Hand-over note after the customer visit

The customer sells kits for collaborative arms to small packing shops from a catalogue. He wants a foam-padded area vacuum gripper that lifts cartons by their tops, 200 a year. Cartons come in runs of one size, never quite in the same place, and people work beside the arm.

**Load**
- Payload 8 kg (80 N). The arm accelerates at up to 5 m/s²; keep a factor of 1.5.
- Heavy cartons have tops of 300 x 200 mm or more. Small ones, down to 200 x 100 mm, weigh up to 3 kg.
- The carton's centre may lie 100 mm from the wrist axis.

**Room**
- Nothing may project beyond a 400 x 200 mm carton.
- At most 150 mm from the wrist's face to the carton.
- Under 2.2 kg.

**Connections**
- Wrist flange ISO 9409-1-50-4-M6: four M6 on 50 mm, centring 31.5 mm, one 6 mm dowel.
- M8 eight-pin socket on the wrist's side: 24 V DC, 3 W for us.
- Filtered air at 4 to 7 bar through an 8 mm hose. There is no vacuum line. The compressors are small: at most 300 l/min of free air at 5 bar.

**Use**
- A power cut must not drop the carton.
- The arm must be told when a carton is held, and must be able to let go on command.
- Carton dust gets everywhere. The user must be able to clean the air path with hand keys, with the gripper still on the arm.
- Assume a 150 N knock on either end before the arm stops. Hands should meet padding, not edges (ISO/TS 15066).

**Money and maker**
- Works cost up to 1,200 euros, and no more than 5,000 euros for tooling altogether.
- The maker is a small machining and plastics-printing shop. Its printer's room is 300 x 165 x 165 mm, and two people do all the assembly.

The designer's answer:

**1. What the cartons ask**

A heavy carton needs 8 x (9.81 + 5) x 1.5 = 178 N, a small one 3 x 14.81 x 1.5 = 67 N. Sideways, with a friction of about 0.5 on board, it is 8 x (9.81 + 5 / 0.5) x 1.5 = 238 N and 89 N. With the carton 100 mm off the wrist axis, the flange sees 8 x 14.81 x 0.1 = 11.8 N m. The knock is worse: 150 N at the far end, 220 mm from the axis, gives 33 N m.

**2. Making vacuum on 3 W**

The face will leak about 315 l/min at -200 mbar (decision 3). An electric pump would need 0.00525 m³/s x 20,000 Pa = 105 W before losses, so compressed air must do the work.

I use three two-stage ejectors side by side. One ejector of the same total throat area would be √3 times as long, 142 mm against 82. Only 123 mm lie between the valve block and the gripper's end.

Each drive nozzle has a 1.3 mm throat. Choked flow is about 11.8 l/min per mm² and bar absolute, so three pass 3 x 1.33 x 6 x 11.8 = 282 l/min at 5 bar, a little less with losses. Rubber flaps shut the second stage once the vacuum is deep.

**3. A face that tolerates open cells**

The foam is 300 x 130 x 20 mm with 95 holes of 14.5 mm in seven staggered rows. Ten holes are wells for screws and 85 are suction cells. Each cell breathes through a 0.85 mm hole in a PET film. At -200 mbar an open one leaks 0.57 mm² x 183 m/s x 0.6 = 3.7 l/min.

- Plain 7 mm ports would have 68 times that area.
- Ball valves would leak less, but mean 85 balls and seats to assemble. One laser-cut film costs far less.

A 200 x 100 mm carton wholly under the foam covers at least 36 cells. I estimate -365 mbar there at 5 bar: 36 x 165 mm² x 0.0365 MPa = 217 N.

**4. The wrist goes over the low end**

The valves and ejectors make a hump 114.5 mm high. A flange above it needs 27 mm for the key, 6 mm for screw heads and 9.5 mm for disc and ring: 157 mm, over the limit. So the flange stands 53 mm from the middle, over a lower deck. The price is a tool centre 53 mm off the wrist axis.

**5. Load through metal**

Four stainless sleeves pass through the plastic base. The aluminium flange foot is screwed to their tops and the 2.66 mm aluminium suction plate to their undersides, so the preload of these screws never rests on nylon.

- The base hangs on the sleeves' collars. A knock puts 150 x 254 / 57 = 668 N on two collars that bear on 72 mm² each, 4.6 MPa against a strength near 45.
- Averaged over its net width of 126 mm, the plate alone would see 118 N x 77 mm / 149 mm³ = 61 MPa, against a yield near 190.

**6. One base carries everything, the housing only guards**

Base and housing are sintered PA12. An injection mould for either would break the tooling limit, and a folded sheet cover would have edges where hands meet it. No lead or hose ends on the housing, so it lifts off once its six screws, the flange, the air hose and the cordset are out of the way.

The housing is 326 mm long. Without the last 16 mm of its low end, and tilted by 24.6 degrees, it nests in 291 x 160 x 156 mm. That tip is bonded on as a cap.

**7. Two piloted valves**

Two valves and a vacuum switch share 3 W, so each valve is a spring-shut brass piston lifted by air from a 1 W pilot. At 4 bar the 20 mm head on its 8 mm stem gives 264 mm² x 0.4 = 105.6 N, and supply air on the stem adds 20 N. Against them stand 90 N of spring and about 10 N of ring friction.

The suction pilot is normally open, so a power cut leaves suction on. The release pilot is normally closed. The release valve's air enters above the dust screen and flushes it backward.

A regulator and a venting hand valve, neither of them in the model yet, come with the kit and go in the 8 mm hose ahead of the gripper, the regulator first. It is set to the site's lowest pressure and to 5 bar at most: at 7 bar the ejectors would take 3 x 1.33 x 8 x 11.8 = 377 l/min. The hand valve cuts the gripper off from the supply and vents it for cleaning.

**8. Telling the arm**

A bought vacuum switch reads the chamber through a 4 mm hose. Set to -320 mbar, it stays clear of the open face even at 7 bar, where I estimate -280 at most. For 8 kg at full speed it is set to -400, or to -345 on a 4 bar supply.

A small board drives the pilots. Its M12 socket stands on a hood that keeps exhaust off the board, and a cordset runs from there to the wrist. The 8 mm air union stands on the base behind the tube.

**9. Padding**

Two foam strips, 4 mm thick and 16 mm tall, wrap the skirt. Six 4 mm pads lie on the shoulders, slopes and deck. They are pressed to shape, because flat sheet would not follow the double curve. A flat 4 mm disc, 66 mm across, lies on the crest cover, which would otherwise be hard. It overhangs the cover's edge by 3 mm and has a hole over each of the four screws.

**Making**
- Sintered PA12: housing, cap, base, ejector holder, hood, crest cover.
- Laser-cut: plate, films, suction foam, crest pad, gaskets, valve seals, screen frame, type plate.
- Turned: flange, foot, ring and sleeves; brass nozzles and pistons; acetal ejector bodies and second nozzles.
- Milled: valve block and cover.
- Also made: coiled valve springs and the control board.
- Small tools: a rubber mould for the flaps, a die for the bumper strip, forms for the pads.
- Bought: pilots, switch, silencers, fittings, plugs, mesh, screws, O-rings; for the hose, regulator and hand valve.

**Assembly**
1. Set the inserts, bond the sleeves into the base, screw on the flange foot.
2. Build the ejector cartridges and valve block, join them, and screw them to the base on their gasket.
3. Fit board, switch and air union; join leads and hoses on the open base; fit the hood.
4. Lower the housing and screw it on from below. Only then can the flange go in, since its 63 mm disc will not pass the 35 mm hole. Four screws down its bore fix it to the foot, and the adapter ring goes on top.
5. Fit screen, frame and rim gasket, then the complete face with ten screws through the foam. Two unlike dowels stop it going on end for end.
6. Fit cover, label, bumper and pads.

For cleaning, the same ten screws release the face and bare the screen.

**Check against the brief**
- 8 kg at 5 m/s²: met by calculation. At 5 bar 32 of the 85 cells give 178 N and about 39 give 238 N, and a heavy carton centred under the foam covers far more. Porous board needs more cells; to be tested.
- Small cartons: met by calculation at 5 bar, 217 N against 89.
- Centre 100 mm off: met toward the hump, where a heavy carton still covers at least 57 cells, see decisions 1 and 5. Missed sideways and toward the low end for 8 kg with a 300 x 200 mm top: the centre then hangs beyond the foam, which ends 65 and 97 mm from the wrist axis, much of the face stays open, and the carton would peel off before the factor of 1.5 is reached. Larger tops there are to be tested. Small cartons are missed there too. The regulator of decision 7 and a switch setting for each run, for 8 kg deeper than in decision 8 and still to be worked out and tested, must stop a lift with too few cells covered. Nothing tells the arm where the carton's centre lies, so it must then shift step by step and grip again until the switch answers.
- Outline: met, 334 x 164 mm against 400 x 200.
- Height: met, 128.4 mm from wrist face to free foam, against 150.
- Mass: met at the design mass of 1.72 kg, against 2.2. The first unit is to be weighed.
- Wrist flange: met. The hump leaves about 30 mm under the screw heads and a standard T30 key takes 27, which is tight.
- M8 socket and 8 mm hose: met, with an eight-pin plug on the cordset and a push-in union.
- 3 W: 2 x 1 + 24 x 0.035 = 2.84 W for the pilots and the switch; to be tested with what the board itself draws. Only 0.16 W is left for that, and the rail is put at 0.13 A, or 3.12 W, so the board must switch the pilots one after the other and lower the current of each once it has switched.
- Air use: met at 5 bar, the most that the regulator is set to. Suction takes at most 282 l/min. The release pulse takes up to 4.15 x 6 x 11.8 = 294 l/min through its 2.3 mm throttle, where one of 2.5 mm could pass 348. Release may be slower for it.
- 4 to 7 bar: met for the valves by calculation. Decision 7 covers 4 bar; at 7 bar 66 N of spring shut them against 35 N of air and 10 N of friction. The hold at 4 bar is met for heavy cartons: 54 covered cells at -320 mbar give 285 N. Small ones need -150 mbar on 36 cells; what they get there has yet to be calculated.
- Report of a held carton: met from 5 bar, with the threshold set for each run. Missed at 4 bar for small cartons: -320 mbar then needs an estimated 54 covered cells, so such a site needs a shallower setting, still to be worked out and tested.
- Power cut: met while air remains. If the air fails, as it will once a power cut has stopped the compressor, the carton drops. A tank behind a non-return valve and a battery for the arm, their sizes to be worked out, must last until the arm, warned by a pressure switch, has set it down. Tank and non-return valve must stand ahead of the hand valve of decision 7, or the tank would go on feeding the gripper with that valve shut.
- Release: to be tested.
- Cleaning on the arm: met for the face, the chamber and the screen, with ten screws and two more for the screen itself. Missed for the ejectors behind it, which can only be reached off the arm. The hump's end, with its stretch of bumper, must become a screwed-on cover, and the ejector holder, which now stops the ejectors on that side, must let them out there and still bear their thrust. Without power the suction valve stands open, so the user must first shut the hand valve of decision 7, or an ejector could shoot out. The cover's strength in a knock has to be tested.
- 150 N knock: met at the collars; the bending of the grooved base must be worked out before release, and the housing is to be tested.
- Padding: met only in part. The 28 mm strip between the pads on either side, the vented bands, about 25 mm wide, between one pad and the next, the lower flanks, both ends above the bumper, the switch, the flange, the air union and the plug stay hard. Contact under ISO/TS 15066 is to be tested. The pads must spread over strip, bands, flanks and ends, with holes for the vents, and soft collars must surround the rest; this adds tooling.
- Works cost and tooling: not costed. Both must be, against 1,200 and 5,000 euros, along with the hours two people need for 200 a year. Sintered nylon, the film instead of valves and the bought pilots serve them.
- Printer's room: met by size, 291 x 160 x 156 mm in 300 x 165 x 165. That leaves 3% for shrinkage, so the maker's scale factor must be checked first.

None of the changes still to come is in the model below, and all of them hold up its release.

design.py (build123d, millimetres) builds the pieces and their assembly, and ends with product, the parts list, where each made piece names the folder of its shop programs. Its other words: bodies: what moves as one, the first standing still; joins: how the copies of a body hold; joints: a tree, each at 0 in the pose drawn; after: joints that move first; stops: copies that meet at the end of a range; springs: their two ends; cables: drawn only; order: each copy with the way it comes from, and how far; show: about six seconds of the product at work; stands: false if it is held, hung or bolted down; mounted: what a wall, door or bench holds; along: threaded on before the wire is fixed; hosted: borne by the machine named in part_of; part_of: the larger machine; limbs: a latch, tab or flap that bends as part of its piece; carries: the load of its use; yearly: how many are made in a year; spec: the ratings, loads, sizes and flows of such a product; drives: what moves each axis; tools: tool points with their payload; harnesses: wires and cables with their ends, holds and runs, cut to length. Part 1 of 2:

FILE: design.py
"""Foam-padded area vacuum gripper for a collaborative arm, with three built-in ejectors."""
import functools
import math
from bisect import bisect
from itertools import accumulate

from build123d import *


# ---- envelope
LENGTH, WIDTH, HEIGHT = 334, 164, 131.4
END_BOW, CORNER = 204, 28  # radii of the bumper's bowed ends and of its corners

# ---- screws, inserts and seals
CLEAR = {3: 3.4, 4: 4.5, 5: 5.5, 6: 6.6}
PITCH = {3: 0.5, 4: 0.7, 5: 0.8, 6: 1, 8: 1.25}
HEAD_D = {3: 5.5, 4: 7, 5: 8.5, 6: 10}
KEY = {3: 2.5, 4: 3, 5: 4, 6: 5}
BUTTON_KEY = {3: 2, 4: 2.5, 5: 3}
INSERT_L = {3: 5, 4: 6, 5: 8}
INSERT_ROOM = 2
FLOAT = 1  # lengthwise play each way wherever sintered lengths meet: they stray by 0.3%
CORD, GLAND_W, GLAND_DEPTH = 1.5, 2, 1.25  # static O-rings are squeezed by a sixth
SLIDING_DEPTH = 1.35  # sliding ones by a tenth; all rings and their bores get NLGI 2 pneumatic grease
GASKET_T, GASKET_SEAT = 3, 2  # closed-cell EPDM foam is squeezed by a third
LEAD_IN, EDGE = 0.5, 0.3
RUNNING, TIGHT = 0.05, 0.06
G18_D, G18_PITCH, G18_CORE = 9.728, 0.907, 8.8  # ISO 228 G1/8

# ---- suction face
FOAM_L, FOAM_W, FOAM_R, FOAM_T = 300, 130, 10, 20
CELL_D = 14.5
CELL_PITCH, ROW_PITCH, ROW_LENGTHS = 20, 17, (14, 13, 14, 13, 14, 13, 14)  # staggered rows, alike from either face
ROWS = [(k - (len(ROW_LENGTHS) - 1) / 2) * ROW_PITCH for k in range(len(ROW_LENGTHS))]
GRID = [((i - (count - 1) / 2) * CELL_PITCH, y) for count, y in zip(ROW_LENGTHS, ROWS) for i in range(count)]
# Ten holes of the foam are wells for the plate's screws: the face comes off whole, on the arm, and bares the dust screen
PLATE_SCREWS = [(k * CELL_PITCH, way * 2 * ROW_PITCH) for way in (-1, 1) for k in (-6, 2, 6)]
SLEEVES = [(k * CELL_PITCH, way * ROW_PITCH) for way in (-1, 1) for k in (-3.5, -1.5)]
CELLS = [at for at in GRID if at not in PLATE_SCREWS + SLEEVES]
FILM_T, RESTRICTOR_D, FILM_HOLE_D, WELL_D = 0.25, 0.85, 4, 12  # an open cell leaks 3.7 l/min at -200 mbar
REGISTERS, REGISTER_L, REGISTER_OUT = [(-130, 3), (130, 4)], 8, 1.5  # x and d of two unlike dowels: films and plate can't go on end for end
PLATE_L, PLATE_W, PLATE_R, PLATE_T = 306, 151, 26, 2.66
PORT_D, KEY_HOLE_D = 7, 9  # a port over each cell, and a hole under each housing screw
PLATE_Z = FOAM_T + 2 * FILM_T

# ---- base with the vacuum grooves; it carries everything that has a lead or a hose
BASE_L, BASE_W, BASE_R, BASE_T = 286, 126, 10, 10
BASE_Z = PLATE_Z + PLATE_T
FLOOR_Z = BASE_Z + BASE_T
GROOVE_W, GROOVE_H, BOSS_D = 11, 6.5, 10.5
CROSS_CHANNELS = [(x, way * k * ROW_PITCH) for way in (-1, 1) for x, k in ((-100, 0.5), (-50, 0.5), (10, 2.5), (80, 2.5))]  # round the bosses, and to the outer rows
RIM, RIM_GROOVE_W, RIM_GASKET_W = 2.5, 4, 3.4
PEDESTAL_X, PEDESTAL_L, PEDESTAL_W, PEDESTAL_R, PEDESTAL_H = -45, 86, 70, 30, 4  # spreads a knock on the hump's end
EARS, EAR_Y, EAR_SPAN, EAR_W, EAR_T, EAR_SLOT = (-122, 0, 122), 68.5, 147, 12, 5, 4.8
HOUSING_SCREWS = [(x, way * EAR_Y) for way in (-1, 1) for x in EARS]
SENSE_AT, SENSE_H = (-10, ROWS[5]), 6
TIE_BRIDGES, BRIDGE_H, TUNNEL = [(-26, 46), (-75, 46)], 5, 11

# ---- housing
WALL, LEDGE_T, LEDGE_PLAY = 2, 2.5, 0.6
RIM_Z = BASE_Z + 0.4  # the housing stands clear of the suction plate
# Without the tip of its low end the housing nests in 291 x 160 x 156, which leaves 3% for shrinkage; the tip is bonded on
NESTING_ANGLE, CAP_X, CAP_W, CAP_STEP, CAP_GLUE = 24.6, -147, 124, 38.3, 0.15
CAP_WINDOW, CAP_WINDOW_Z = (106, 22, 6), 42  # lets the powder out
PAD_T, PAD_GAP = 4, 28
BAND_H, BAND_SEAM, BAND_GAP = 16, 9, 0.4  # the butt joints lie 9 degrees along the bowed ends
DOME_Z, DOME_INSET, SKIRT_TOP = 37, PAD_T + 0.4, 38
CROWN = [(-157, 54), (-135, 66), (-100, 72.5), (-60, 77.5), (-30, 85.5), (0, 104), (30, 114), (60, 114.5), (95, 110), (125, 97.5), (150, 71)]  # x, z on the centre line
FULLNESS = [(-170, 4), (-150, 3.8), (-100, 2.8), (100, 2.8), (170, 3)]  # x, power of the cross-section: 2 is an ellipse
HUMP_VENTS = [(x, z) for x in (35.5, 51.5) for z in (86, 93.3, 99.8, 105, 109)] + [(43.5, z) for z in (89.7, 96.7, 102.6, 107.3)]
CORNER_VENTS = [(133.7, 66), (136, 58), (137.5, 50), (139, 70), (141.6, 63), (144, 55), (145, 47), (145.5, 66.6), (148.3, 59), (150, 51)]  # x, z
DECK_VENTS = [(-63, 64), (-63, 55), (-63, 46), (-54.5, 62), (-54.5, 53), (-54.5, 44), (-46, 66.5), (-46, 59.5), (-46, 51)]  # x, y
VENT_D = 2.5  # the far side's vents mirror the near side's
DIMPLES, DIMPLE_R, DIMPLE_DEPTH = [(126.5, 63.5), (-141, 56)], 11, 1.6
LABEL_AT, LABEL_TURN, LABEL_LEAN = (150.5, -36, 59.5), -12, 24
LABEL_L, LABEL_H = 36, 23
CREST_X, CREST_Z, CREST_D, CREST_T = 50, 113, 60, 4.5
CREST_PCD, CREST_RIM_D, CREST_PAD_D = 53, 63, 66
CREST_BORE = 40  # the opening under the cover
SOCKET_AT, SOCKET_D, SOCKET_FLATS, PANEL_T = (-100.5, 0, 72.5), 12, 16, 4  # IEC 61076-2-101, M12 x 1, A-coded
UNION_AT, UNION_D, UNION_FLATS, UNION_DROP, UNION_REACH = (-54, 46, 74), 14, 17, 13, 22  # air inlet for 8 mm hose behind the tube
TURRET_D, TURRET_PLAY = 22, 0.8  # socket and union stand on turrets that rise through the deck
# Pad outlines with the radius of each corner: the deck pad from above, the others from the side.
DECK_PAD = [(-119, -65, 2.5), (-66, -70, 2.5), (-66, -28, 2.5), (-76, -PAD_GAP / 2, 2.5), (-137, -PAD_GAP / 2, 2.5), (-137, -47, 2.5), (-119, -47, 2.5)]
SLOPE_PAD = [(-41.5, 130, 1), (-41.5, 62, 2.5), (3, 62, 2), (5.5, 77.5, 16), (31.5, 85, 2.5), (31.5, 130, 1)]
SHOULDER_PAD = [(57.5, 130, 1), (57.5, 83, 2.5), (87.5, 77, 12), (88, 63, 2), (114, 63, 3), (114.5, 97, 3), (140, 80, 1), (140, 130, 1)]
PAD_END_X, PAD_MARGIN = 135, 4
KEY_ROOM = 9  # the slope pads are cut back under the flange screws

# ---- vacuum switch
SWITCH_AT, SWITCH_LEAN = (-73, -71.4, 51.5), 22
SWITCH_L, SWITCH_H = 56, 16
SWITCH_PLAY, BEVEL_FROM, BEVEL = 0.5, 0.8, 6  # its window widens outward at 30 degrees
PANEL_R, LAMP_W, CAP_DROP = 21, 2, 0.6
SWITCH_NOSE, SWITCH_DEPTH, SWITCH_PORT_X, SWITCH_PORT_OUT, SWITCH_PORT_TURN = 8, 16, 14, 10, 45
DISPLAY_L, DISPLAY_H, DISPLAY_T = 21, 9, 1
KEY_D, KEY_SPAN, KEY_H, KEY_TRAVEL = 6, 29, 2, 0.4
LUG_SPAN, LUG_W, LUG_T = 68, 9, 2

# ---- robot flange: ISO 9409-1-50-4-M6
FLANGE_X, FLANGE_D, FLANGE_PCD, PILOT_D, PILOT_H, DOWEL_D = -53, 63, 50, 31.5, 3, 6
RING_T, DISC_T, TUBE_D, TUBE_FILLET = 5, 4.5, 34, 2.5
RING_BORE, RING_SPIGOT, TUBE_BORE, TUBE_FLOOR, TUBE_PCD, FLANGE_SCREW_L = 22, 2, 28, 6, 17, 16
FOOT_D, FOOT_T, HUB_D, HUB_H, FOOT_SEAT, FOOT_SPIGOT_D, FOOT_SPIGOT_H = 68, 5, 38, 13, 8, 33, 2
# Four steel sleeves pass through the base. Foot and suction plate are screwed to their ends, so the preload goes through steel;
SLEEVE_D, SLEEVE_COLLAR_D, SLEEVE_COLLAR_T, SLEEVE_BOSS_D, SLEEVE_L = 9, 14, 1.5, 18, BASE_T + PEDESTAL_H
FOOT_SCREWS = [(x - FLANGE_X, y) for x, y in SLEEVES]
PIN_D, PIN_L, PIN_AT = 4, 8, 13  # clocks the tube in its foot
FOOT_Z = FLOOR_Z + PEDESTAL_H
TUBE_Z = FOOT_Z + FOOT_SEAT
RING_Z = HEIGHT - PILOT_H - RING_T
TUBE_H = RING_Z - TUBE_Z

# ---- cordset
PLUG_TURN, PLUG_AXIS, PLUG_REACH, PLUG_H = 40, 19.5, 21, 25.7
WRIST_TURN, WRIST_R, WRIST_Z = 210, 48, 142.5  # the arm's tool socket: IEC 61076-2-104, M8 x 1
WRIST_ELBOW, WRIST_RISE = 15, 23
CABLE_D = 3.6
CABLE_ROUTE = [(-67, 58, 112), (-82, 68, 133), (-105, 4, 175), (-107, -26, 177)]  # round the back of the arm's wrist

# ---- vacuum generator: x counts from the joint of valve block and holder, z from the base's top
GENERATOR_X = 44
EJECTORS, EJECTOR_Z, EJECTOR_D, EJECTOR_PLAY = (-20, 0, 20), 11, 16, 0.1
END_FLOAT = 0.5  # the cartridges stand back, so the valve block seats on the printed holder
HOLDER_L, HOLDER_W, HOLDER_H, HOLDER_FOOT_W, HOLDER_FOOT_T, HOLDER_FRONT = 54, 64, 25, 86, 5, 11
ROOM_FROM, ROOM_TO, ROOM_W, ROOM_H = 9, 39, 58, 22
ROOM_X = (ROOM_FROM + ROOM_TO) / 2
HOLDER_SCREWS = [(x, way * 38) for way in (-1, 1) for x in (25, 47)]
TIE_SCREWS, TIE_RECESS, TIE_RECESS_D = [(-27.5, 21.5), (27.5, 21.5), (-40.5, 5.5)], 7, 8  # above and below the nozzles' thrust of 200 N
DUCT_X, DUCT_D = 14, 4
PLENUM_L, PLENUM_H, HOLDER_GASKET_W = 44, 5, 4
WINDOW_L, WINDOW_W, WINDOW_COUNT, BAR_W, EYE_D = 26, 12, 4, 2, 8  # the grille's bars bear the screen from above, its frame from below
SCREEN_L, SCREEN_W, SCREEN_R, SCREEN_T, FRAME_T = 34, 62, 3, 0.4, 1.52
SCREEN_SCREWS = [(0, way * (WINDOW_W + BAR_W)) for way in (-1, 1)]

# ---- ejector cartridge, along its own z
# Calculated working points with 5 bar before the nozzles, on an airtight load. The second stages pump down to -230 mbar, then their flaps shut.
#   cells covered   0     18    36 (200 x 100)   60    85
#   mbar           -220  -285  -365             -465  -555
#   newtons         0     85    215              460   780      8 kg at 5 m/s2 with a factor of 1.5 asks 178 N, which 32 cells give
JET_D, JET_EXIT, JET_FROM, JET_TO, JET_ENTRY = 1.3, 1.8, 11.3, 12, 60  # Laval nozzle for Mach 2.2; three pass 267 l/min
SPIGOT_D, SPIGOT_L, FEED_D, NOZZLE_BORE = 11, 6.5, 5, 6.5
FEED_END = JET_FROM - (NOZZLE_BORE - JET_D) / 2 / math.tan(math.radians(JET_ENTRY / 2))
NOZZLE_COLLAR, NOZZLE_PLUG, NOZZLE_TIP = 5, 9, 15
BODY_D, BODY_BORE, FLAP_BORE = 15.6, 12, 11
STAGE_FROM, STAGE_SEAT, FLAP_ROOT, FLAP_TIP, STAGE_TO = 16, 21, 24.5, 36.5, 37
SEAT_FROM = 19.6  # a cone of 20 degrees leads the flaps in, and seats the second nozzle
STAGE_D, STAGE_THROAT, STAGE_TIP_D, STAGE_TAPER = 7, 4.3, 5.1, 8
LEG_FROM, LEG_BORE, LEG_D, LEG_W = NOZZLE_PLUG + 0.2, 9, 13.4, 2.8  # two legs run in the body's keyways and reach to the drive nozzle
KEYWAYS = (3, 13.6, 0.5)  # width, over both, corner radius; they lie between the first windows
RUN_OUT_D, RUN_OUT_Z, RUN_OUT_W = 13.8, 15.5, 2  # the groove in which the broach ends
FLAP_T, FLAP_W, FLAP_SWING, STRETCH = 0.8, 7.6, 7, 0.2  # two flats, as far apart as a flap is wide, clock the sleeve on the nozzle
BORE_END, CONE_D, THROAT_TO, THROAT_D, EXIT_D = 39, 10.8, 61, 5.6, 9.5
THROAT_FROM = BORE_END + 0.3 * (CONE_D - THROAT_D)
LAND_FROM, BODY_SHOULDER, TAIL_FROM, TAIL_TO, BODY_END, TAIL_D = 40, 50, 52.5, 65, 82, 14  # M14 x 1 tail
BODY_WINDOW_Z, BODY_WINDOW = 13, (9, 7, 2.5)  # of the first stage: middle; width, length, corner radius
FLAP_PORT_D, FLAP_BAR = 4.5, 1.5  # each flap covers two ports, and the bar between them bears it against the vacuum
FLAP_PORTS = [FLAP_ROOT + FLAP_PORT_D / 2 + k * (FLAP_PORT_D + FLAP_BAR) for k in (0, 1)]
SPIGOT_RING, COLLAR_RING, LAND_RING = -3.5, 2.5, 45
SILENCER_D, SILENCER_L = 19, 45

# ---- valve block
BLOCK_T, BLOCK_FROM, TOWER_TO, BLOCK_TO, BLOCK_LOW, BLOCK_FILLET = 26, -46, 4, 34, 27, 7
VALVE_X, SUCTION_Y, BLOW_Y = -BLOCK_T / 2, -9, -33
VALVES = (SUCTION_Y, BLOW_Y)
SEAT_Z, CYLINDER_Z, STEM_D, PISTON_D, STROKE = 26, 45, 8, 20, 3
OUTLET_D, THROTTLE_D = 4.5, 2.3  # the throttle passes 294 l/min at 5 bar
NOSE_D, NOSE_H, STEM_H, PISTON_H = 7.4, 10, 21, 28
STEM_RING, HEAD_RING = 13, 24.5
SEAL_D, SEAL_T, SEAL_POCKET = 6, 2, 1.6
BLOCK_H = SEAT_Z + PISTON_H + STROKE
GALLERY_D, GALLERY_PLUG, GALLERY_THREAD, SUPPLY_Z = 6.8, 6, 7.9, 29.8
NOZZLE_GALLERY, SUPPLY_GALLERY = BLOCK_TO - EJECTORS[0] + 3, SUCTION_Y - BLOCK_FROM
INLET_Y, INLET_Z, INLET_THREAD, INLET_DEPTH, FITTING_L = (SUCTION_Y + BLOW_Y) / 2, 33, 7.5, 15, 20
SOCKET_DEPTH, PORT_SEAL_D, PORT_SEAL_DEPTH = SPIGOT_L + 0.5, 8.2, 1.15
PILOT_A, PILOT_PITCH, PILOT_PORT_D, PILOT_SPAN = 38.8, 3.8, 1.5, 9.7  # three-port flange of a 15 mm 3/2 solenoid valve, ISO 15218
PILOT_P, PILOT_R = PILOT_A - PILOT_PITCH, PILOT_A + PILOT_PITCH  # supply and exhaust, either side of the outlet
BLEED_AT, BLEED_L = 2.5, TOWER_TO - SUCTION_Y  # each exhaust port vents through the tower's side
PILOT_W, PILOT_L, PILOT_THREAD, RISER_AT, RISER_D = 15, 42, 6, 7, 1.8
# 66 N shuts against 35 N from 7 bar and 10 N of greased rings; open, the spring gives 90 N and stands 3 mm off solid
SPRING_D, SPRING_WIRE, SPRING_COILS, SPRING_FITTED, SPRING_FREE = 14, 1.6, 4.5, 18, 26.5
SPRING_POCKET_D, PISTON_POCKET = 14.5, 5
COVER_POCKET = SPRING_FITTED - PISTON_POCKET - STROKE
COVER_T, COVER_H, COVER_BOSS_W, COVER_THREAD, BREATHER_D = 4.5, 12, 18.5, 8.5, 2
COVER_SCREWS = [(x, y) for x in (-3.5, 3.5 - BLOCK_T) for y in (BLOCK_FROM + 3.5, TOWER_TO - 3.5)]
TAP_ROOM = 1.5

# ---- control board
BOARD_AT, BOARD_L, BOARD_W, BOARD_T, BOARD_R, BOARD_POST = (-116, 4), 48, 76, 1.6, 2, 5
BOARD_HOLES, BOARD_HOLE_D = [(x, y) for x in (-20, 20) for y in (-34, 34)], 3.2
HOOD_L, HOOD_W, HOOD_R, HOOD_WALL, HOOD_SLOPE = 53.5, 81.5, 4, 1.5, 5  # keeps the ejectors' exhaust off the board; z counts from the posts
HOOD_FROM, HOOD_TO = 0.3 - BOARD_POST, 22
HOOD_SCREWS, HOOD_LUG_W, HOOD_LUG_T = [(-10, -45.5), (-10, 45.5), (31.5, 26)], 8, 2  # they stand round the socket, against a pull on its plug
NOTCH_X, NOTCH_W, NOTCH_TOP = 9, 6, 9  # for the leads

UP = (Align.CENTER, Align.CENTER, Align.MIN)
DOWN = (Align.CENTER, Align.CENTER, Align.MAX)
SWITCH = Pos(SWITCH_AT) * Rot(90 - SWITCH_LEAN, 0, 0)
SWITCH_PORT = Pos(SWITCH_PORT_X, 0, -SWITCH_DEPTH - SWITCH_PORT_OUT) * Rot(0, 0, SWITCH_PORT_TURN) * Rot(0, 90, 0)
LABEL = Pos(LABEL_AT) * Rot(0, 0, 90 + LABEL_TURN) * Rot(90 - LABEL_LEAN, 0, 0)
GENERATOR = Pos(GENERATOR_X, 0, FLOOR_Z)


# ---- half sections of the turned pieces: (diameter, z), without their O-ring grooves
def rise(d, z, way=1, chamfer=LEAD_IN):
    """The chamfered edge at z of a diameter that runs on from there in the given way."""
    return [(d - 2 * chamfer, z), (d, z + way * chamfer)]


FLANGE_OUTSIDE = [*rise(TUBE_D - RUNNING, 0), (TUBE_D - RUNNING, TUBE_H - DISC_T), *rise(FLANGE_D, TUBE_H - DISC_T)]
FLANGE_TOP = rise(FLANGE_D, TUBE_H, -1)
FLANGE_BORE = [(TUBE_BORE + 2 * LEAD_IN, TUBE_H), (TUBE_BORE, TUBE_H - LEAD_IN), (TUBE_BORE, TUBE_FLOOR)]
RING_TOP = [*rise(PILOT_D - 0.02, RING_T + PILOT_H, -1), (PILOT_D - 0.02, RING_T), *rise(FLANGE_D, RING_T, -1)]
RING_BOTTOM = [*rise(TUBE_BORE - RUNNING, -RING_SPIGOT), (TUBE_BORE - RUNNING, 0), *rise(FLANGE_D, 0)]
FOOT_TOP = [*rise(HUB_D, HUB_H, -1), (HUB_D, FOOT_T), *rise(FOOT_D, FOOT_T, -1)]
FOOT_BOTTOM = [*rise(FOOT_SPIGOT_D - 0.3, -FOOT_SPIGOT_H), (FOOT_SPIGOT_D - 0.3, 0), *rise(FOOT_D, 0)]
FOOT_BORE = [(TUBE_D + 2 * LEAD_IN, HUB_H), (TUBE_D, HUB_H - LEAD_IN), (TUBE_D, FOOT_SEAT)]
SLEEVE_BARREL = [*rise(SLEEVE_D, SLEEVE_L, -1, EDGE), (SLEEVE_D, SLEEVE_COLLAR_T), (SLEEVE_COLLAR_D, SLEEVE_COLLAR_T)]
SLEEVE_BOTTOM = rise(SLEEVE_COLLAR_D, 0, 1, EDGE)
NOZZLE_INLET = [*rise(SPIGOT_D - EJECTOR_PLAY, -SPIGOT_L), (SPIGOT_D - EJECTOR_PLAY, 0), *rise(EJECTOR_D - EJECTOR_PLAY, 0, 1, EDGE)]
NOZZLE_JET = [(3.4, NOZZLE_TIP), (8, NOZZLE_PLUG), *rise(BODY_BORE + TIGHT, NOZZLE_PLUG, -1), (BODY_BORE + TIGHT, NOZZLE_COLLAR), *rise(EJECTOR_D - EJECTOR_PLAY, NOZZLE_COLLAR, -1, EDGE)]
LAVAL = [(JET_EXIT, NOZZLE_TIP), (JET_D, JET_TO), (JET_D, JET_FROM), (NOZZLE_BORE, FEED_END), (NOZZLE_BORE, -SPIGOT_L)]
FLAP_SEAT_D = FLAP_BORE - 2 * FLAP_T + STRETCH
STAGE_OUTSIDE = [(STAGE_TIP_D, STAGE_TO), (STAGE_D, STAGE_TO - STAGE_TAPER), (STAGE_D, FLAP_ROOT), *rise(FLAP_SEAT_D, FLAP_ROOT, -1), (FLAP_SEAT_D, STAGE_SEAT),
                 (FLAP_BORE, STAGE_SEAT), (BODY_BORE - RUNNING, SEAT_FROM), (BODY_BORE - RUNNING, STAGE_FROM), (LEG_D, STAGE_FROM - 1), (LEG_D, LEG_FROM)]
STAGE_MOUTH = [(STAGE_THROAT + 2, STAGE_FROM), (STAGE_THROAT, STAGE_FROM + 1)]
TAIL_RELIEF_D = TAIL_D - 1.5
BODY_TAIL = [*rise(TAIL_RELIEF_D, BODY_END, -1, EDGE), (TAIL_RELIEF_D, TAIL_TO), (TAIL_D, TAIL_TO - 0.75), (TAIL_D, BODY_SHOULDER), *rise(EJECTOR_D - EJECTOR_PLAY, BODY_SHOULDER, -1, EDGE), (EJECTOR_D - EJECTOR_PLAY, LAND_FROM)]
BODY_FRONT = [*rise(BODY_D, NOZZLE_COLLAR, 1, EDGE), (BODY_D, LAND_FROM - 1), (EJECTOR_D - EJECTOR_PLAY, LAND_FROM)]
BODY_INTAKE = [(BODY_BORE + 2 * EDGE, NOZZLE_COLLAR), (BODY_BORE, NOZZLE_COLLAR + EDGE), (BODY_BORE, SEAT_FROM), (FLAP_BORE, STAGE_SEAT), (FLAP_BORE, BORE_END), (CONE_D, BORE_END), (THROAT_D, THROAT_FROM)]
BODY_DIFFUSER = [(EXIT_D, BODY_END), (THROAT_D, THROAT_TO)]
PISTON_OUTSIDE = [*rise(NOSE_D, 0, 1, 0.2), (NOSE_D, NOSE_H), (STEM_D - RUNNING, NOSE_H + 1), (STEM_D - RUNNING, STEM_H), *rise(PISTON_D - 2 * RUNNING, STEM_H)]
PISTON_TOP = rise(PISTON_D - 2 * RUNNING, PISTON_H, -1, EDGE)


# ---- sketches and patterns that several pieces share
def bolt_circle(pcd):
    return [(pcd / 2 * math.cos(math.radians(a)), pcd / 2 * math.sin(math.radians(a))) for a in (45, 135, 225, 315)]


def rounded(corners):
    """A polygon of (x, y, corner radius)."""
    with BuildSketch() as outline:
        with BuildLine():
            FilletPolyline([c[:2] for c in corners], radius=[c[2] for c in corners], close=True)
        make_face()
    return outline.sketch


def hexagon(across_flats, z=0):
    with BuildSketch(Plane.XY.offset(z)) as outline:
        RegularPolygon(across_flats / 2, 6, major_radius=False)
    return outline.sketch


def half_section(points, glands=(), depth=GLAND_DEPTH):
    """What is revolved about Z: points (diameter, z), less an O-ring groove for each (bore it seals in, z)."""
    with BuildSketch(Plane.XZ) as section:
        with BuildLine():
            Polyline([(d / 2, z) for d, z in points], close=True)
        make_face()
        for bore, z in glands:
            with Locations((bore / 2, z)):
                Rectangle(2 * depth, GLAND_W, mode=Mode.SUBTRACT)
    return section.sketch


def drilled(d, depth, mouth_d=None, mouth_depth=0):
    """A hole down from z = 0 that ends in the drill's point, with a thread or counterbore at its mouth."""
    with BuildPart() as hole:
        revolve(half_section([(0, 0), (d, 0), (d, -depth), (0, -depth - 0.3 * d)]), Axis.Z)
        if mouth_d:
            Cylinder(mouth_d / 2, mouth_depth, align=DOWN)
    return hole.part


def bored(d, depth):
    """A flat-bottomed bore down from z = 0, with a lead-in."""
    with BuildPart() as hole:
        revolve(half_section([(0, 0), (d + 2 * LEAD_IN, 0), (d, -LEAD_IN), (d, -depth), (0, -depth)]), Axis.Z)
    return hole.part


def insert_hole(size):
    return Solid.make_cylinder((size + 1) / 2, INSERT_L[size] + INSERT_ROOM, Plane.YX)


# ---- the housing's skin
BOW_X, CORNER_Y = LENGTH / 2 - END_BOW, WIDTH / 2 - CORNER
BOW_ANGLE = math.degrees(math.asin(CORNER_Y / (END_BOW - CORNER)))
CORNER_X = BOW_X + (END_BOW - CORNER) * math.cos(math.radians(BOW_ANGLE))


def plan(inset):
    """The outline from above, so far inside the bumper's."""
    with BuildSketch() as outline:
        Rectangle(2 * LENGTH, WIDTH - 2 * inset)
        for way in (1, -1):
            with Locations((way * BOW_X, 0)):
                add(Face(Wire.make_circle(END_BOW - inset)), rotation=90, mode=Mode.INTERSECT)
        fillet(outline.vertices(), CORNER - inset)
    return outline.sketch


def half_width(x, inset):
    x, r = abs(x), CORNER - inset
    if x <= CORNER_X + r * math.cos(math.radians(BOW_ANGLE)):
        return CORNER_Y + math.sqrt(r**2 - max(x - CORNER_X, 0) ** 2)
    return math.sqrt(max((END_BOW - inset) ** 2 - (x - BOW_X) ** 2, 0))


def spaced(points, count):
    """Even steps along a line of points."""
    run = [0, *accumulate((b - a).length for a, b in zip(points, points[1:]))]
    spots = [(bisect(run, s := run[-1] * k / count) - 1, s) for k in range(1, count)]
    between = [points[i] + (points[i + 1] - points[i]) * ((s - run[i]) / (run[i + 1] - run[i])) for i, s in spots]
    return [points[0], *between, points[-1]]


def arch(x, half, top):
    """The cross-section at x: upright at the bumper, full at the shoulders."""
    k = bisect([row[0] for row in FULLNESS], x)
    (x0, n0), (x1, n1) = FULLNESS[k - 1 : k + 1]
    t = (x - x0) / (x1 - x0)
    power, fine = n0 + (n1 - n0) * t * t * (3 - 2 * t), []
    for degrees in range(181):
        c, s = math.cos(math.radians(degrees)), math.sin(math.radians(degrees))
        r = (abs(c) ** power + s**power) ** (-1 / power)
        fine.append(Vector(x, half * r * c, DOME_Z + (top - DOME_Z) * r * s))
    return spaced(fine, 40)


@functools.cache
def dome(depth=0.0):
    """The humped body above the bumper, so deep under its skin."""
    tip = LENGTH / 2 - DOME_INSET
    through = [Vector(x, 0, z) for x, z in [(-tip, DOME_Z), *CROWN, (tip, DOME_Z)]]
    crown, rows = Edge.make_spline(through, [Vector(0, 0, 1), Vector(0, 0, -1)], scale=False), []
    for k in range(5, 996):
        p = crown @ (k / 1000) + Vector(0, 1, 0).cross(crown % (k / 1000)) * depth
        rows.append(Vector(p.X, half_width(p.X, DOME_INSET + depth), p.Z))
    top = Face.make_surface_from_array_of_points([arch(*row) for row in spaced(rows, 80)], tol=0.04, min_deg=3, max_deg=3)
    tips, feet = top.edges().sort_by(SortBy.LENGTH)[:2], top.edges().sort_by(SortBy.LENGTH)[2:]
    chords = [Edge.make_line(edge @ 0, edge @ 1) for edge in tips]
    return Solid(Shell([top, Face(Wire([*feet, *chords])), *(Face(Wire(pair)) for pair in zip(tips, chords))]))


def skirt(depth, bottom, top):
    """The upright part behind the bumper; its ends are bevelled down to the suction plate"""
    with BuildPart() as body:
        with BuildSketch(Plane.XY.offset(bottom)):
            add(plan(PAD_T + depth))
        extrude(amount=top - bottom)
        for way in (-1, 1):
            split(bisect_by=Plane((way * PLATE_L / 2, 0, RIM_Z), z_dir=(way, 0, -1)).offset(-depth), keep=Keep.BOTTOM)
    return body.part


@functools.cache
def skin():
    return dome().faces().sort_by(SortBy.AREA)[-1]


def on_skin(start, way):
    """Where a ray from inside meets the skin, with z square to it."""
    point, normal = max(skin().find_intersection_points(Axis(start, way)), key=lambda hit: hit[0].dot(Vector(way)))
    return Plane(point, z_dir=normal).location


def vents():
    sides = [on_skin((x, 0, z), (0, way, 0)) for x, z in HUMP_VENTS + CORNER_VENTS for way in (-1, 1)]
    deck = [(x, way * y) for x, y in DECK_VENTS for way in (-1, 1)]
    return sides + [on_skin((*at, DOME_Z), (0, 0, 1)) for at in deck if math.dist(at, UNION_AT[:2]) > UNION_D + 1]


# ---- housing and what it wears
def cap_zone(x, grown=0.0):
    """What lies beyond x at the low end: all of the skirt, and the middle of the dome. The step locates the cap."""
    with BuildPart() as zone:
        with BuildSketch(Plane.YZ.offset(x)):
            Rectangle(2 * WIDTH, 2 * (CAP_STEP + grown))
            Rectangle(CAP_W + 2 * grown, 2 * HEIGHT)
        extrude(amount=-CORNER)
    return zone.part


@functools.cache
def shell():
    """The housing with its end cap. It is only a guard: no lead or hose ends on it."""
    dimples = [on_skin((x, way * y, DOME_Z), (0, 0, 1)) for x, y in DIMPLES for way in (-1, 1)]
    window = (SWITCH_L + 2 * SWITCH_PLAY, SWITCH_H + 2 * SWITCH_PLAY)
    with BuildPart() as room:
        add(dome(WALL))
        add(skirt(WALL, RIM_Z + LEDGE_T, DOME_Z + 0.5))
        # the wall is thickened behind each recess and seat
        with Locations(SWITCH * Pos(0, 3, -3)):
            Box(SWITCH_L + 10, SWITCH_H + 3, 30, align=UP, mode=Mode.SUBTRACT)
        with Locations(LABEL * Pos(0, 0, -WALL)):
            Box(LABEL_L + 6, LABEL_H + 6, 20, align=UP, mode=Mode.SUBTRACT)
        with Locations(dimples), Locations((0, 0, DIMPLE_R - DIMPLE_DEPTH)):
            Sphere(DIMPLE_R + WALL, rotation=(0, -90, 0), mode=Mode.SUBTRACT)
        with Locations((CREST_X, 0, CREST_Z - 9)):
            Cylinder(CREST_D / 2 + 2, 20, align=UP, mode=Mode.SUBTRACT)
        with BuildSketch(Plane.XY.offset(FLOOR_Z)):  # screw bosses that stand on the base's ears
            for x, y in HOUSING_SCREWS:
                SlotCenterPoint((x, math.copysign(WIDTH / 2, y)), (x, y), BOSS_D)
        extrude(amount=BASE_T, mode=Mode.SUBTRACT)
        add(cap_zone(CAP_X + WALL, WALL) - cap_zone(CAP_X - WALL, -WALL), mode=Mode.SUBTRACT)  # both lands of the cap's bond
    with BuildPart() as housing:
        add(dome())
        add(skirt(0, RIM_Z, SKIRT_TOP))
        with Locations((CREST_X, 0, CREST_Z)):  # the rim under the crest cover
            Cylinder(CREST_RIM_D / 2, 4, align=DOWN)
        add(room.part, mode=Mode.SUBTRACT)
        with BuildSketch(Plane.XY.offset(RIM_Z)):  # the ledge passes round the base, its ears and the switch
            RectangleRounded(BASE_L + 2 * FLOAT + LEDGE_PLAY, BASE_W + 2 * LEDGE_PLAY, BASE_R)
            with Locations([(x, 0) for x in EARS]):
                Rectangle(EAR_W + 2 * FLOAT, EAR_SPAN + 2 * LEDGE_PLAY)
            with Locations((EARS[0], PAD_T + WALL + 0.2 - WIDTH / 2)):
                Rectangle(2 * (SWITCH_AT[0] - EARS[0]) - LUG_W, CORNER, align=Align.MIN)
        extrude(amount=LEDGE_T, mode=Mode.SUBTRACT)
        with BuildSketch(Plane.YZ.offset(CAP_X)), Locations((0, CAP_WINDOW_Z)):
            RectangleRounded(*CAP_WINDOW)
        extrude(amount=WALL, both=True, mode=Mode.SUBTRACT)
        with Locations((CREST_X, 0, CREST_Z)):
            Cylinder(CREST_D / 2 + 0.5, 10, align=UP, mode=Mode.SUBTRACT)
            Hole(CREST_BORE / 2, 12)
            with Locations(bolt_circle(CREST_PCD)):
                add(insert_hole(3), mode=Mode.SUBTRACT)
        with Locations((FLANGE_X, 0, SKIRT_TOP)):
            Cylinder(TUBE_D / 2 + 0.5, HEIGHT, align=UP, mode=Mode.SUBTRACT)
        with Locations(SOCKET_AT, UNION_AT):
            Hole(TURRET_D / 2 + TURRET_PLAY, 2 * PANEL_T)
        with BuildSketch(Plane(SWITCH)):
            RectangleRounded(*window, 1.5)
        extrude(amount=SWITCH_NOSE, both=True, mode=Mode.SUBTRACT)
        for out in (0, BEVEL):
            flare = out * math.tan(math.radians(30))
            with BuildSketch(Plane(SWITCH).offset(BEVEL_FROM + out)):
                RectangleRounded(*(size + 2 * flare for size in window), 1.5 + flare)
        loft(ruled=True, mode=Mode.SUBTRACT)
        with BuildSketch(Plane(LABEL)):
            RectangleRounded(LABEL_L + 1, LABEL_H + 1, 1.5)
        extrude(amount=10, mode=Mode.SUBTRACT)
        with Locations(dimples), Locations((0, 0, DIMPLE_R - DIMPLE_DEPTH)):
            Sphere(DIMPLE_R, rotation=(0, -90, 0), mode=Mode.SUBTRACT)
        with Locations(vents()):
            Hole(VENT_D / 2, 2 * WALL)
        with Locations([Pos(x, y, FLOOR_Z) * Rot(180, 0, 0) for x, y in HOUSING_SCREWS]):
            add(insert_hole(4), mode=Mode.SUBTRACT)
    return housing.part


def make_housing():
    """Its own frame is that of the powder bed, in which it lies aslant."""
    with BuildPart() as housing:
        add(shell())
        add(cap_zone(CAP_X, CAP_GLUE), mode=Mode.SUBTRACT)
    return housing.part.transformed((0, NESTING_ANGLE, 0))


def make_end_cap():
    with BuildPart() as cap:
        add(shell())
        add(cap_zone(CAP_X), mode=Mode.INTERSECT)
    return cap.part


def pad(outline, plane, side):
    """Foam on the skin within an outline. Flat sheet that is only bent would stand 2 mm off this double curve, so it is pressed to it"""
    with BuildPart() as zone:
        with BuildSketch(plane):
            add(rounded(outline))
        extrude(amount=HEIGHT)
        for x, d in ((CREST_X, CREST_D), (FLANGE_X, TUBE_D)):
            with Locations((x, 0)):
                Cylinder(d / 2 + PAD_MARGIN, 3 * HEIGHT, mode=Mode.SUBTRACT)
        with Locations((FLANGE_X, 0)), Locations(bolt_circle(FLANGE_PCD)[-1]):
            Cylinder(KEY_ROOM, 3 * HEIGHT, mode=Mode.SUBTRACT)
        split(bisect_by=Plane.YZ.offset(PAD_END_X), keep=Keep.BOTTOM)
    with BuildPart() as foam:
        thicken(skin() & zone.part, PAD_T)
        if side == "far":
            mirror(about=Plane.XZ, mode=Mode.REPLACE)
    return foam.part


def make_near_deck_pad():
    return pad(DECK_PAD, Plane.XY, "near")


def make_far_deck_pad():
    return pad(DECK_PAD, Plane.XY, "far")


def make_near_slope_pad():
    return pad(SLOPE_PAD, Plane.XZ.offset(PAD_GAP / 2), "near")


def make_far_slope_pad():
    return pad(SLOPE_PAD, Plane.XZ.offset(PAD_GAP / 2), "far")


def make_near_shoulder_pad():
    return pad(SHOULDER_PAD, Plane.XZ.offset(PAD_GAP / 2), "near")


def make_far_shoulder_pad():
    return pad(SHOULDER_PAD, Plane.XZ.offset(PAD_GAP / 2), "far")


def make_bumper_strip():
    with BuildSketch() as band:
        add(plan(0))
        add(plan(PAD_T), mode=Mode.SUBTRACT)
        with Locations([Rot(0, 0, end) * Pos(BOW_X, 0) * Rot(0, 0, -BAND_SEAM) * Pos(END_BOW, 0) for end in (0, 180)]):
            Rectangle(4 * PAD_T, BAND_GAP, mode=Mode.SUBTRACT)
    with BuildPart() as strip:
        extrude(band.faces().sort_by(Axis.Y)[0], BAND_H)
    return strip.part


def make_crest_cover():
    with BuildPart() as cover:
        Cylinder(CREST_D / 2, CREST_T, align=UP)
        fillet(cover.edges().sort_by(Axis.Z)[-1], 1)
        Cylinder(CREST_BORE / 2 - 0.3, 3, align=DOWN)
        chamfer(cover.edges().sort_by(Axis.Z)[0], LEAD_IN)
        Cylinder(CREST_BORE / 2 - 2.5, 3, align=DOWN, mode=Mode.SUBTRACT)
        with Locations((0, 0, CREST_T)), PolarLocations(CREST_PCD / 2, 4, 45):
            CounterBoreHole(CLEAR[3] / 2, 3.1, 3)
            Box(5, 5, 3, align=(Align.MIN, Align.CENTER, Align.MAX), mode=Mode.SUBTRACT)
    return cover.part


def make_crest_pad():
    """Flat foam that overhangs the crest cover's edge, with a hole over each of its screws."""
    with BuildPart() as foam:
        with BuildSketch():
            Circle(CREST_PAD_D / 2)
            with Locations(bolt_circle(CREST_PCD)):
                Circle(HEAD_D[3] / 2 + 1, mode=Mode.SUBTRACT)
        extrude(amount=PAD_T)
    return foam.part


def make_type_plate():
    with BuildPart() as label:
        with BuildSketch():
            RectangleRounded(LABEL_L, LABEL_H, 1)
        extrude(amount=FILM_T)
    return label.part


# ---- suction face and base
def make_suction_foam():
    with BuildPart() as foam:
        with BuildSketch():
            RectangleRounded(FOAM_L, FOAM_W, FOAM_R)
            with Locations(GRID):
                Circle(CELL_D / 2, mode=Mode.SUBTRACT)
        extrude(amount=FOAM_T)
    return foam.part


def film(hole_d):
    with BuildPart() as layer:
        with BuildSketch():
            RectangleRounded(FOAM_L, FOAM_W, FOAM_R)
            with Locations(CELLS):
                Circle(hole_d / 2, mode=Mode.SUBTRACT)
            with Locations(PLATE_SCREWS + SLEEVES):
                Circle(WELL_D / 2, mode=Mode.SUBTRACT)
            for x, d in REGISTERS:
                with Locations((x, 0)):
                    Circle(d / 2 + 0.15, mode=Mode.SUBTRACT)
        extrude(amount=FILM_T)
    return layer.part


def make_restrictor_film():
    return film(RESTRICTOR_D)


def make_attachment_film():
    return film(FILM_HOLE_D)


def plate_blank():
    with BuildSketch() as blank:
        RectangleRounded(PLATE_L, PLATE_W, PLATE_R)
        with Locations(CELLS):
            Circle(PORT_D / 2, mode=Mode.SUBTRACT)
        with Locations(HOUSING_SCREWS):
            Circle(KEY_HOLE_D / 2, mode=Mode.SUBTRACT)
        for size, places in ((4, PLATE_SCREWS), (5, SLEEVES)):
            with Locations(places):
                SlotCenterToCenter(2 * FLOAT, CLEAR[size], mode=Mode.SUBTRACT)
    return blank.sketch


def make_suction_plate():
    with BuildPart() as plate:
        extrude(plate_blank(), PLATE_T)
        for x, d in REGISTERS:
            with Locations((x, 0)):
                Hole(d / 2)
    return plate.part


def rim_band(width):
    """A band along the middle of the groove round the base's rim."""
    with BuildSketch() as band:
        for way, mode in ((-1, Mode.ADD), (1, Mode.SUBTRACT)):
            inset = RIM + RIM_GROOVE_W / 2 + way * width / 2
            RectangleRounded(BASE_L - 2 * inset, BASE_W - 2 * inset, BASE_R - inset, mode=mode)
    return band.sketch


def holder_band(play=0.0):
    """A band round the mouth of the holder's suction room."""
    with BuildSketch() as band:
        for out, mode in ((HOLDER_GASKET_W + play, Mode.ADD), (-play, Mode.SUBTRACT)):
            RectangleRounded(ROOM_TO - ROOM_FROM + 2 * out, ROOM_W + 2 * out, 1 + out, mode=mode)
    return band.sketch


def grille():
    """The openings on either side of the dust screen."""
    with BuildSketch() as openings:
        with GridLocations(0, WINDOW_W + BAR_W, 1, WINDOW_COUNT):
            Rectangle(WINDOW_L, WINDOW_W)
        with Locations(SCREEN_SCREWS):
            Circle(EYE_D / 2, mode=Mode.SUBTRACT)
        fillet(openings.vertices(), 1)
    return openings.sketch


def make_base():
    top, screen_at = Plane.XY.offset(BASE_T), (GENERATOR_X + ROOM_X, 0)
    holder_screws = [(GENERATOR_X + x, y) for x, y in HOLDER_SCREWS]
    fork = (Align.MIN, Align.CENTER, Align.MAX)
    with BuildPart() as base:
        with BuildSketch():
            RectangleRounded(BASE_L, BASE_W, BASE_R)
        extrude(amount=BASE_T)
        chamfer(base.edges().group_by(Axis.Z)[-1], 1)
        with BuildSketch(top):  # slotted ears for the housing
            with Locations([(x, 0) for x in EARS]):
                RectangleRounded(EAR_W, EAR_SPAN, 3)
            with Locations(HOUSING_SCREWS):
                SlotCenterToCenter(2 * FLOAT, EAR_SLOT, mode=Mode.SUBTRACT)
        extrude(amount=-EAR_T)
        with BuildSketch(top), Locations((PEDESTAL_X, 0)):  # pedestal of the flange
            RectangleRounded(PEDESTAL_L, PEDESTAL_W, PEDESTAL_R)
        extrude(amount=PEDESTAL_H)
        with Locations((FLANGE_X, 0, BASE_T + PEDESTAL_H)):
            add(bored(FOOT_SPIGOT_D, FOOT_SPIGOT_H + 1), mode=Mode.SUBTRACT)
        with Locations((*BOARD_AT, BASE_T + BOARD_POST)), Locations(BOARD_HOLES + HOOD_SCREWS):  # posts of the board and its hood
            Cylinder(4, BOARD_POST, align=DOWN)
            add(insert_hole(3), mode=Mode.SUBTRACT)
        with Locations(Pos(0, 0, -BASE_Z) * SWITCH * Pos(0, 0, -SWITCH_DEPTH)), GridLocations(LUG_SPAN, 0, 2, 1):  # posts of the switch
            with Locations((0, -LUG_W / 2)):
                Box(LUG_W, 2 * LUG_W, LUG_W, align=DOWN)
            add(insert_hole(3), mode=Mode.SUBTRACT)
        with Locations(Pos(0, 0, -BASE_Z) * Pos(UNION_AT)):  # the union slides into a fork, which holds its hexagon
            Cylinder(TURRET_D / 2, UNION_AT[2] - FLOOR_Z, align=DOWN)
            Cylinder(UNION_D / 2 + 0.2, 2 * UNION_DROP, align=DOWN, mode=Mode.SUBTRACT)
            Box(TURRET_D, UNION_D + 0.4, 2 * UNION_DROP, align=fork, mode=Mode.SUBTRACT)
        with BuildSketch(Plane.XY.offset(UNION_AT[2] - BASE_Z - PANEL_T)), Locations(UNION_AT[:2]):
            add(hexagon(UNION_FLATS + 0.4))
            Rectangle(TURRET_D, UNION_FLATS + 0.4, align=fork[:2])
        extrude(amount=-4.5, mode=Mode.SUBTRACT)
        with Locations((*UNION_AT[:2], BASE_T)):  # the valve leads pass under it
            Box(TURRET_D + 1, TUNNEL, TUNNEL, align=UP, mode=Mode.SUBTRACT)
        with Locations((*SENSE_AT, BASE_T + SENSE_H)):  # sensing port
            Cylinder(6, SENSE_H, align=DOWN)
            Hole(3)
        with Locations([(*at, BASE_T) for at in TIE_BRIDGES]):  # bridges for cable ties
            Box(10, 4, BRIDGE_H, align=UP)
            Box(5, 4, BRIDGE_H - 2, align=UP, mode=Mode.SUBTRACT)
        with BuildSketch():  # a groove over each row of cells, cross channels, and a boss round each insert and sleeve
            for count, y in zip(ROW_LENGTHS, ROWS):
                with Locations((0, y)):
                    RectangleRounded((count - 1) * CELL_PITCH + PORT_D + 2 * FLOAT, GROOVE_W, PORT_D / 2)
            Rectangle(BASE_L, ROWS[-1] - ROWS[0] + PORT_D, mode=Mode.INTERSECT)
            with Locations(screen_at):
                Rectangle(PLENUM_L, ROWS[-2] - ROWS[1])
            with Locations(CROSS_CHANNELS):
                Rectangle(GROOVE_W, ROW_PITCH)
            with Locations(PLATE_SCREWS):
                Rectangle(BOSS_D, ROW_PITCH, mode=Mode.SUBTRACT)
            for d, places in ((BOSS_D, holder_screws), (SLEEVE_BOSS_D, SLEEVES)):
                with Locations(places):
                    Circle(d / 2, mode=Mode.SUBTRACT)
        extrude(amount=GROOVE_H, mode=Mode.SUBTRACT)
        extrude(rim_band(RIM_GROOVE_W), GASKET_SEAT, mode=Mode.SUBTRACT)
        with Locations((*screen_at, BASE_T)):  # the roof is thicker between the screen and the holder's gasket
            Box(PLENUM_L, SCREEN_W + 10, BASE_T - PLENUM_H, align=DOWN)
        extrude(Pos(*screen_at, BASE_T) * holder_band(0.3), -GASKET_SEAT, mode=Mode.SUBTRACT)
        extrude(Pos(screen_at) * grille(), BASE_T, mode=Mode.SUBTRACT)
        with Locations(Pos(*screen_at, PLENUM_H) * Rot(180, 0, 0)), Locations(SCREEN_SCREWS):
            add(insert_hole(3), mode=Mode.SUBTRACT)
        with Locations([Pos(*at, BASE_T) for at in holder_screws] + [Pos(at) * Rot(180, 0, 0) for at in PLATE_SCREWS]):
            add(insert_hole(4), mode=Mode.SUBTRACT)
        with Locations([Pos(at) * Rot(180, 0, 0) for at in SLEEVES]):
            Cylinder(SLEEVE_COLLAR_D / 2 + 0.2, SLEEVE_COLLAR_T, align=DOWN, mode=Mode.SUBTRACT)
            with Locations((0, 0, -SLEEVE_COLLAR_T)):
                add(bored(SLEEVE_D + 0.2, SLEEVE_L), mode=Mode.SUBTRACT)
        with BuildSketch():  # a hole and a slot for the plate's dowels
            for (x, d), travel in zip(REGISTERS, (0, 2 * FLOAT)):
                with Locations((x, 0)):
                    SlotCenterToCenter(travel, d + 0.3)
        extrude(amount=REGISTER_L - PLATE_T, mode=Mode.SUBTRACT)
    return base.part


def make_rim_gasket():
    with BuildPart() as gasket:
        extrude(rim_band(RIM_GASKET_W), GASKET_T)
    return gasket.part


def make_holder_gasket():
    with BuildPart() as gasket:
        extrude(holder_band(), GASKET_T)
    return gasket.part


def screen_outline():
    with BuildSketch() as outline:
        RectangleRounded(SCREEN_L, SCREEN_W, SCREEN_R)
        with Locations(SCREEN_SCREWS):
            Circle(CLEAR[3] / 2, mode=Mode.SUBTRACT)
    return outline.sketch


def make_screen_frame():
    with BuildPart() as frame:
        extrude(screen_outline(), FRAME_T)
        extrude(grille(), FRAME_T, mode=Mode.SUBTRACT)
    return frame.part


def make_board_hood():
    socket = Pos(Vector(SOCKET_AT) - Vector(*BOARD_AT, FLOOR_Z + BOARD_POST))
    with BuildPart() as hood:
        for inset, mode in ((0, Mode.ADD), (HOOD_WALL, Mode.SUBTRACT)):
            with BuildPart(mode=mode) as box:
                with BuildSketch(Plane.XY.offset(HOOD_FROM)):
                    RectangleRounded(HOOD_L - 2 * inset, HOOD_W - 2 * inset, HOOD_R - inset)
                extrude(amount=HOOD_TO - HOOD_FROM - inset)
                split(box.part, Plane((HOOD_SLOPE - HOOD_L / 2, 0, HOOD_TO), z_dir=(-1, 0, 1)).offset(-inset), keep=Keep.BOTTOM)
        with BuildSketch():  # lugs
            SlotCenterPoint((HOOD_SCREWS[0][0], 0), HOOD_SCREWS[0], HOOD_LUG_W)
            SlotCenterPoint((HOOD_L / 2, HOOD_SCREWS[2][1]), HOOD_SCREWS[2], HOOD_LUG_W)
            Rectangle(HOOD_L - HOOD_WALL, HOOD_W - HOOD_WALL, mode=Mode.SUBTRACT)
            with Locations(HOOD_SCREWS):
                Circle(CLEAR[3] / 2 + 0.1, mode=Mode.SUBTRACT)
        extrude(amount=HOOD_LUG_T)
        with BuildSketch(Plane.XZ), Locations((NOTCH_X, HOOD_FROM)):
            SlotOverall(2 * (NOTCH_TOP - HOOD_FROM), NOTCH_W, rotation=90)
        extrude(amount=HOOD_W, both=True, mode=Mode.SUBTRACT)
        rise_by = socket.position.Z - HOOD_TO
        with Locations(socket):  # turret; the socket's nut is captive in it
            Cylinder(TURRET_D / 2, rise_by, align=DOWN)
            Hole(SOCKET_D / 2 + 0.2)
        extrude(socket * hexagon(SOCKET_FLATS + 0.4, -PANEL_T), -rise_by, mode=Mode.SUBTRACT)
    return hood.part


# ---- flange
def make_foot_sleeve():
    with BuildPart() as sleeve:
        revolve(half_section([(0, 0), *SLEEVE_BOTTOM, *SLEEVE_BARREL[::-1], (0, SLEEVE_L)]), Axis.Z)
        Hole(5 / 2)
    return sleeve.part

def make_flange_foot():
    with BuildPart() as foot:
        revolve(half_section([(0, -FOOT_SPIGOT_H), *FOOT_BOTTOM, *FOOT_TOP[::-1], *FOOT_BORE, (0, FOOT_SEAT)]), Axis.Z)
        with Locations(FOOT_SCREWS):
            Hole(CLEAR[5] / 2)
        with Locations(bolt_circle(TUBE_PCD)):
            Hole(5 / 2)
        with Locations((PIN_AT, 0)):
            Hole(PIN_D / 2)
    return foot.part


def make_flange():
    with BuildPart() as flange:
        revolve(half_section([(0, 0), *FLANGE_OUTSIDE, *FLANGE_TOP[::-1], *FLANGE_BORE, (0, TUBE_FLOOR)]), Axis.Z)
        under_disc = flange.edges().filter_by(GeomType.CIRCLE).filter_by_position(Axis.Z, TUBE_H - DISC_T - 0.1, TUBE_H - DISC_T + 0.1)
        fillet(under_disc.sort_by(SortBy.RADIUS)[0], TUBE_FILLET)
        with Locations(bolt_circle(FLANGE_PCD)):
            Hole(CLEAR[6] / 2)
        with Locations((FLANGE_PCD / 2, 0)):
            Hole(DOWEL_D / 2)
        with Locations(bolt_circle(TUBE_PCD)):
            Hole(CLEAR[5] / 2)
        with Locations((PIN_AT, 0)):
            Hole(PIN_D / 2 + RUNNING, PIN_L / 2 + 0.5)
    return flange.part


def make_adapter_ring():
    with BuildPart() as ring:
        revolve(half_section([(RING_BORE, -RING_SPIGOT), *RING_BOTTOM, *RING_TOP[::-1], (RING_BORE, RING_T + PILOT_H)]), Axis.Z)
        with Locations(bolt_circle(FLANGE_PCD)):
            Hole(CLEAR[6] / 2)
        with Locations((FLANGE_PCD / 2, 0)):
            Hole((DOWEL_D + 0.03) / 2)
    return ring.part


# ---- vacuum generator
def make_ejector_holder():
    mouths = [Pos(0, y, EJECTOR_Z) * Rot(0, -90, 0) for y in EJECTORS]
    with BuildPart() as holder:
        with BuildSketch(Plane.YZ) as section:
            Rectangle(HOLDER_W, HOLDER_H, align=(Align.CENTER, Align.MIN))
            fillet(section.vertices().group_by(Axis.Y)[-1], 6)
            Rectangle(HOLDER_FOOT_W, HOLDER_FOOT_T, align=(Align.CENTER, Align.MIN))
        extrude(amount=HOLDER_L)
        with BuildSketch(Plane.YZ) as front:  # the face for the valve block
            Rectangle(HOLDER_FOOT_W, ROOM_H - 2, align=(Align.CENTER, Align.MIN))
            fillet(front.vertices().group_by(Axis.Y)[-1], 5)
            with Locations(TIE_SCREWS):
                Circle(5)
        extrude(amount=HOLDER_FRONT)
        with Locations((DUCT_X, BLOW_Y)):  # wall round the blow-off duct
            Box(DUCT_D + 6, DUCT_D + 6, EJECTOR_Z + 5, align=UP)
        with BuildSketch(Plane.YZ.offset(ROOM_FROM)) as room:  # suction room, open to the base
            Rectangle(ROOM_W, ROOM_H, align=(Align.CENTER, Align.MIN))
            chamfer(room.vertices().group_by(Axis.Y)[-1], 5.5)
        extrude(amount=ROOM_TO - ROOM_FROM, mode=Mode.SUBTRACT)
        with Locations(mouths):
            add(bored(EJECTOR_D, BODY_SHOULDER + END_FLOAT), mode=Mode.SUBTRACT)
            with Locations((0, 0, -ROOM_TO)):
                add(bored(EJECTOR_D, 1), mode=Mode.SUBTRACT)
            Hole(TAIL_D / 2 + 0.15)
        with Locations([Pos(0, y, z) * Rot(0, -90, 0) for y, z in TIE_SCREWS]):
            add(insert_hole(4), mode=Mode.SUBTRACT)
        with Locations(HOLDER_SCREWS):
            Hole(CLEAR[4] / 2)
        with BuildLine():  # the blow-off enters the suction room, so each release flushes the screen backward
            FilletPolyline((0, BLOW_Y, EJECTOR_Z), (DUCT_X, BLOW_Y, EJECTOR_Z), (DUCT_X, EJECTORS[0], EJECTOR_Z), radius=3)
        with BuildSketch(Plane.YZ), Locations((BLOW_Y, EJECTOR_Z)):
            Circle(DUCT_D / 2)
        sweep(mode=Mode.SUBTRACT)
    return holder.part


def make_drive_nozzle():
    with BuildPart() as nozzle:
        revolve(half_section([*NOZZLE_INLET, *NOZZLE_JET[::-1], *LAVAL], [(SPIGOT_D, SPIGOT_RING), (EJECTOR_D, COLLAR_RING)]), Axis.Z)
    return nozzle.part


def make_second_nozzle():
    with BuildPart() as nozzle:
        revolve(half_section([*STAGE_OUTSIDE, (LEG_BORE, LEG_FROM), (LEG_BORE, STAGE_FROM), *STAGE_MOUTH, (STAGE_THROAT, STAGE_TO)]), Axis.Z)
        with Locations((0, 0, STAGE_FROM)), GridLocations(LEG_W + EJECTOR_D, 0, 2, 1):  # leaves two legs
            Box(EJECTOR_D, EJECTOR_D, STAGE_FROM, align=DOWN, mode=Mode.SUBTRACT)
        with Locations((0, 0, STAGE_SEAT)), GridLocations(0, FLAP_W + STRETCH + EJECTOR_D, 1, 2):  # the seat's flats
            Box(EJECTOR_D, EJECTOR_D, STAGE_SEAT, align=UP, mode=Mode.SUBTRACT)
    return nozzle.part


def flap_core():
    """The room inside the flap sleeve: round, with two flats."""
    with BuildPart() as core:
        with BuildSketch(Plane.XY.offset(STAGE_SEAT)):
            Circle(FLAP_BORE / 2 - FLAP_T)
            Rectangle(FLAP_BORE, FLAP_W, mode=Mode.INTERSECT)
        extrude(amount=FLAP_TIP - STAGE_SEAT)
    return core.part


def make_flap_sleeve():
    with BuildPart() as sleeve:
        revolve(half_section([(0, STAGE_SEAT), (FLAP_BORE, STAGE_SEAT), *rise(FLAP_BORE, FLAP_TIP, -1, EDGE)[::-1], (0, FLAP_TIP)]), Axis.Z)
        add(flap_core(), mode=Mode.SUBTRACT)
        with Locations((0, 0, FLAP_ROOT)), GridLocations(0, 2 * FLAP_W, 1, 2):  # leaves two flaps
            Box(FLAP_BORE, FLAP_W, FLAP_TIP, align=UP, mode=Mode.SUBTRACT)
    return sleeve.part


def make_ejector_body():
    with BuildPart() as body:
        outline = [*BODY_TAIL[:-1], *BODY_FRONT[::-1], *BODY_INTAKE, *BODY_DIFFUSER[::-1]]
        revolve(half_section(outline, [(EJECTOR_D, LAND_RING)]), Axis.Z)
        with BuildSketch(Plane.XY.offset(BODY_SHOULDER)):  # thread relief
            Circle(EJECTOR_D / 2)
            Circle(TAIL_RELIEF_D / 2, mode=Mode.SUBTRACT)
        extrude(amount=TAIL_FROM - BODY_SHOULDER, mode=Mode.SUBTRACT)
        with BuildSketch(Plane.YZ):  # suction windows of the first stage, ports of the second
            with Locations((0, BODY_WINDOW_Z)):
                RectangleRounded(*BODY_WINDOW)
            with Locations([(0, z) for z in FLAP_PORTS]):
                Circle(FLAP_PORT_D / 2)
        extrude(amount=EJECTOR_D, both=True, mode=Mode.SUBTRACT)
        with BuildSketch():
            RectangleRounded(*KEYWAYS)
        extrude(amount=RUN_OUT_Z, mode=Mode.SUBTRACT)
        with Locations((0, 0, RUN_OUT_Z)):
            Cylinder(RUN_OUT_D / 2, RUN_OUT_W, mode=Mode.SUBTRACT)
    return body.part


def block_outline():
    return rounded([(BLOCK_FROM, 0, 1), (BLOCK_TO, 0, 1), (BLOCK_TO, BLOCK_LOW, 1), (TOWER_TO, BLOCK_LOW, BLOCK_FILLET), (TOWER_TO, BLOCK_H, 0.5), (BLOCK_FROM, BLOCK_H, 0.5)])
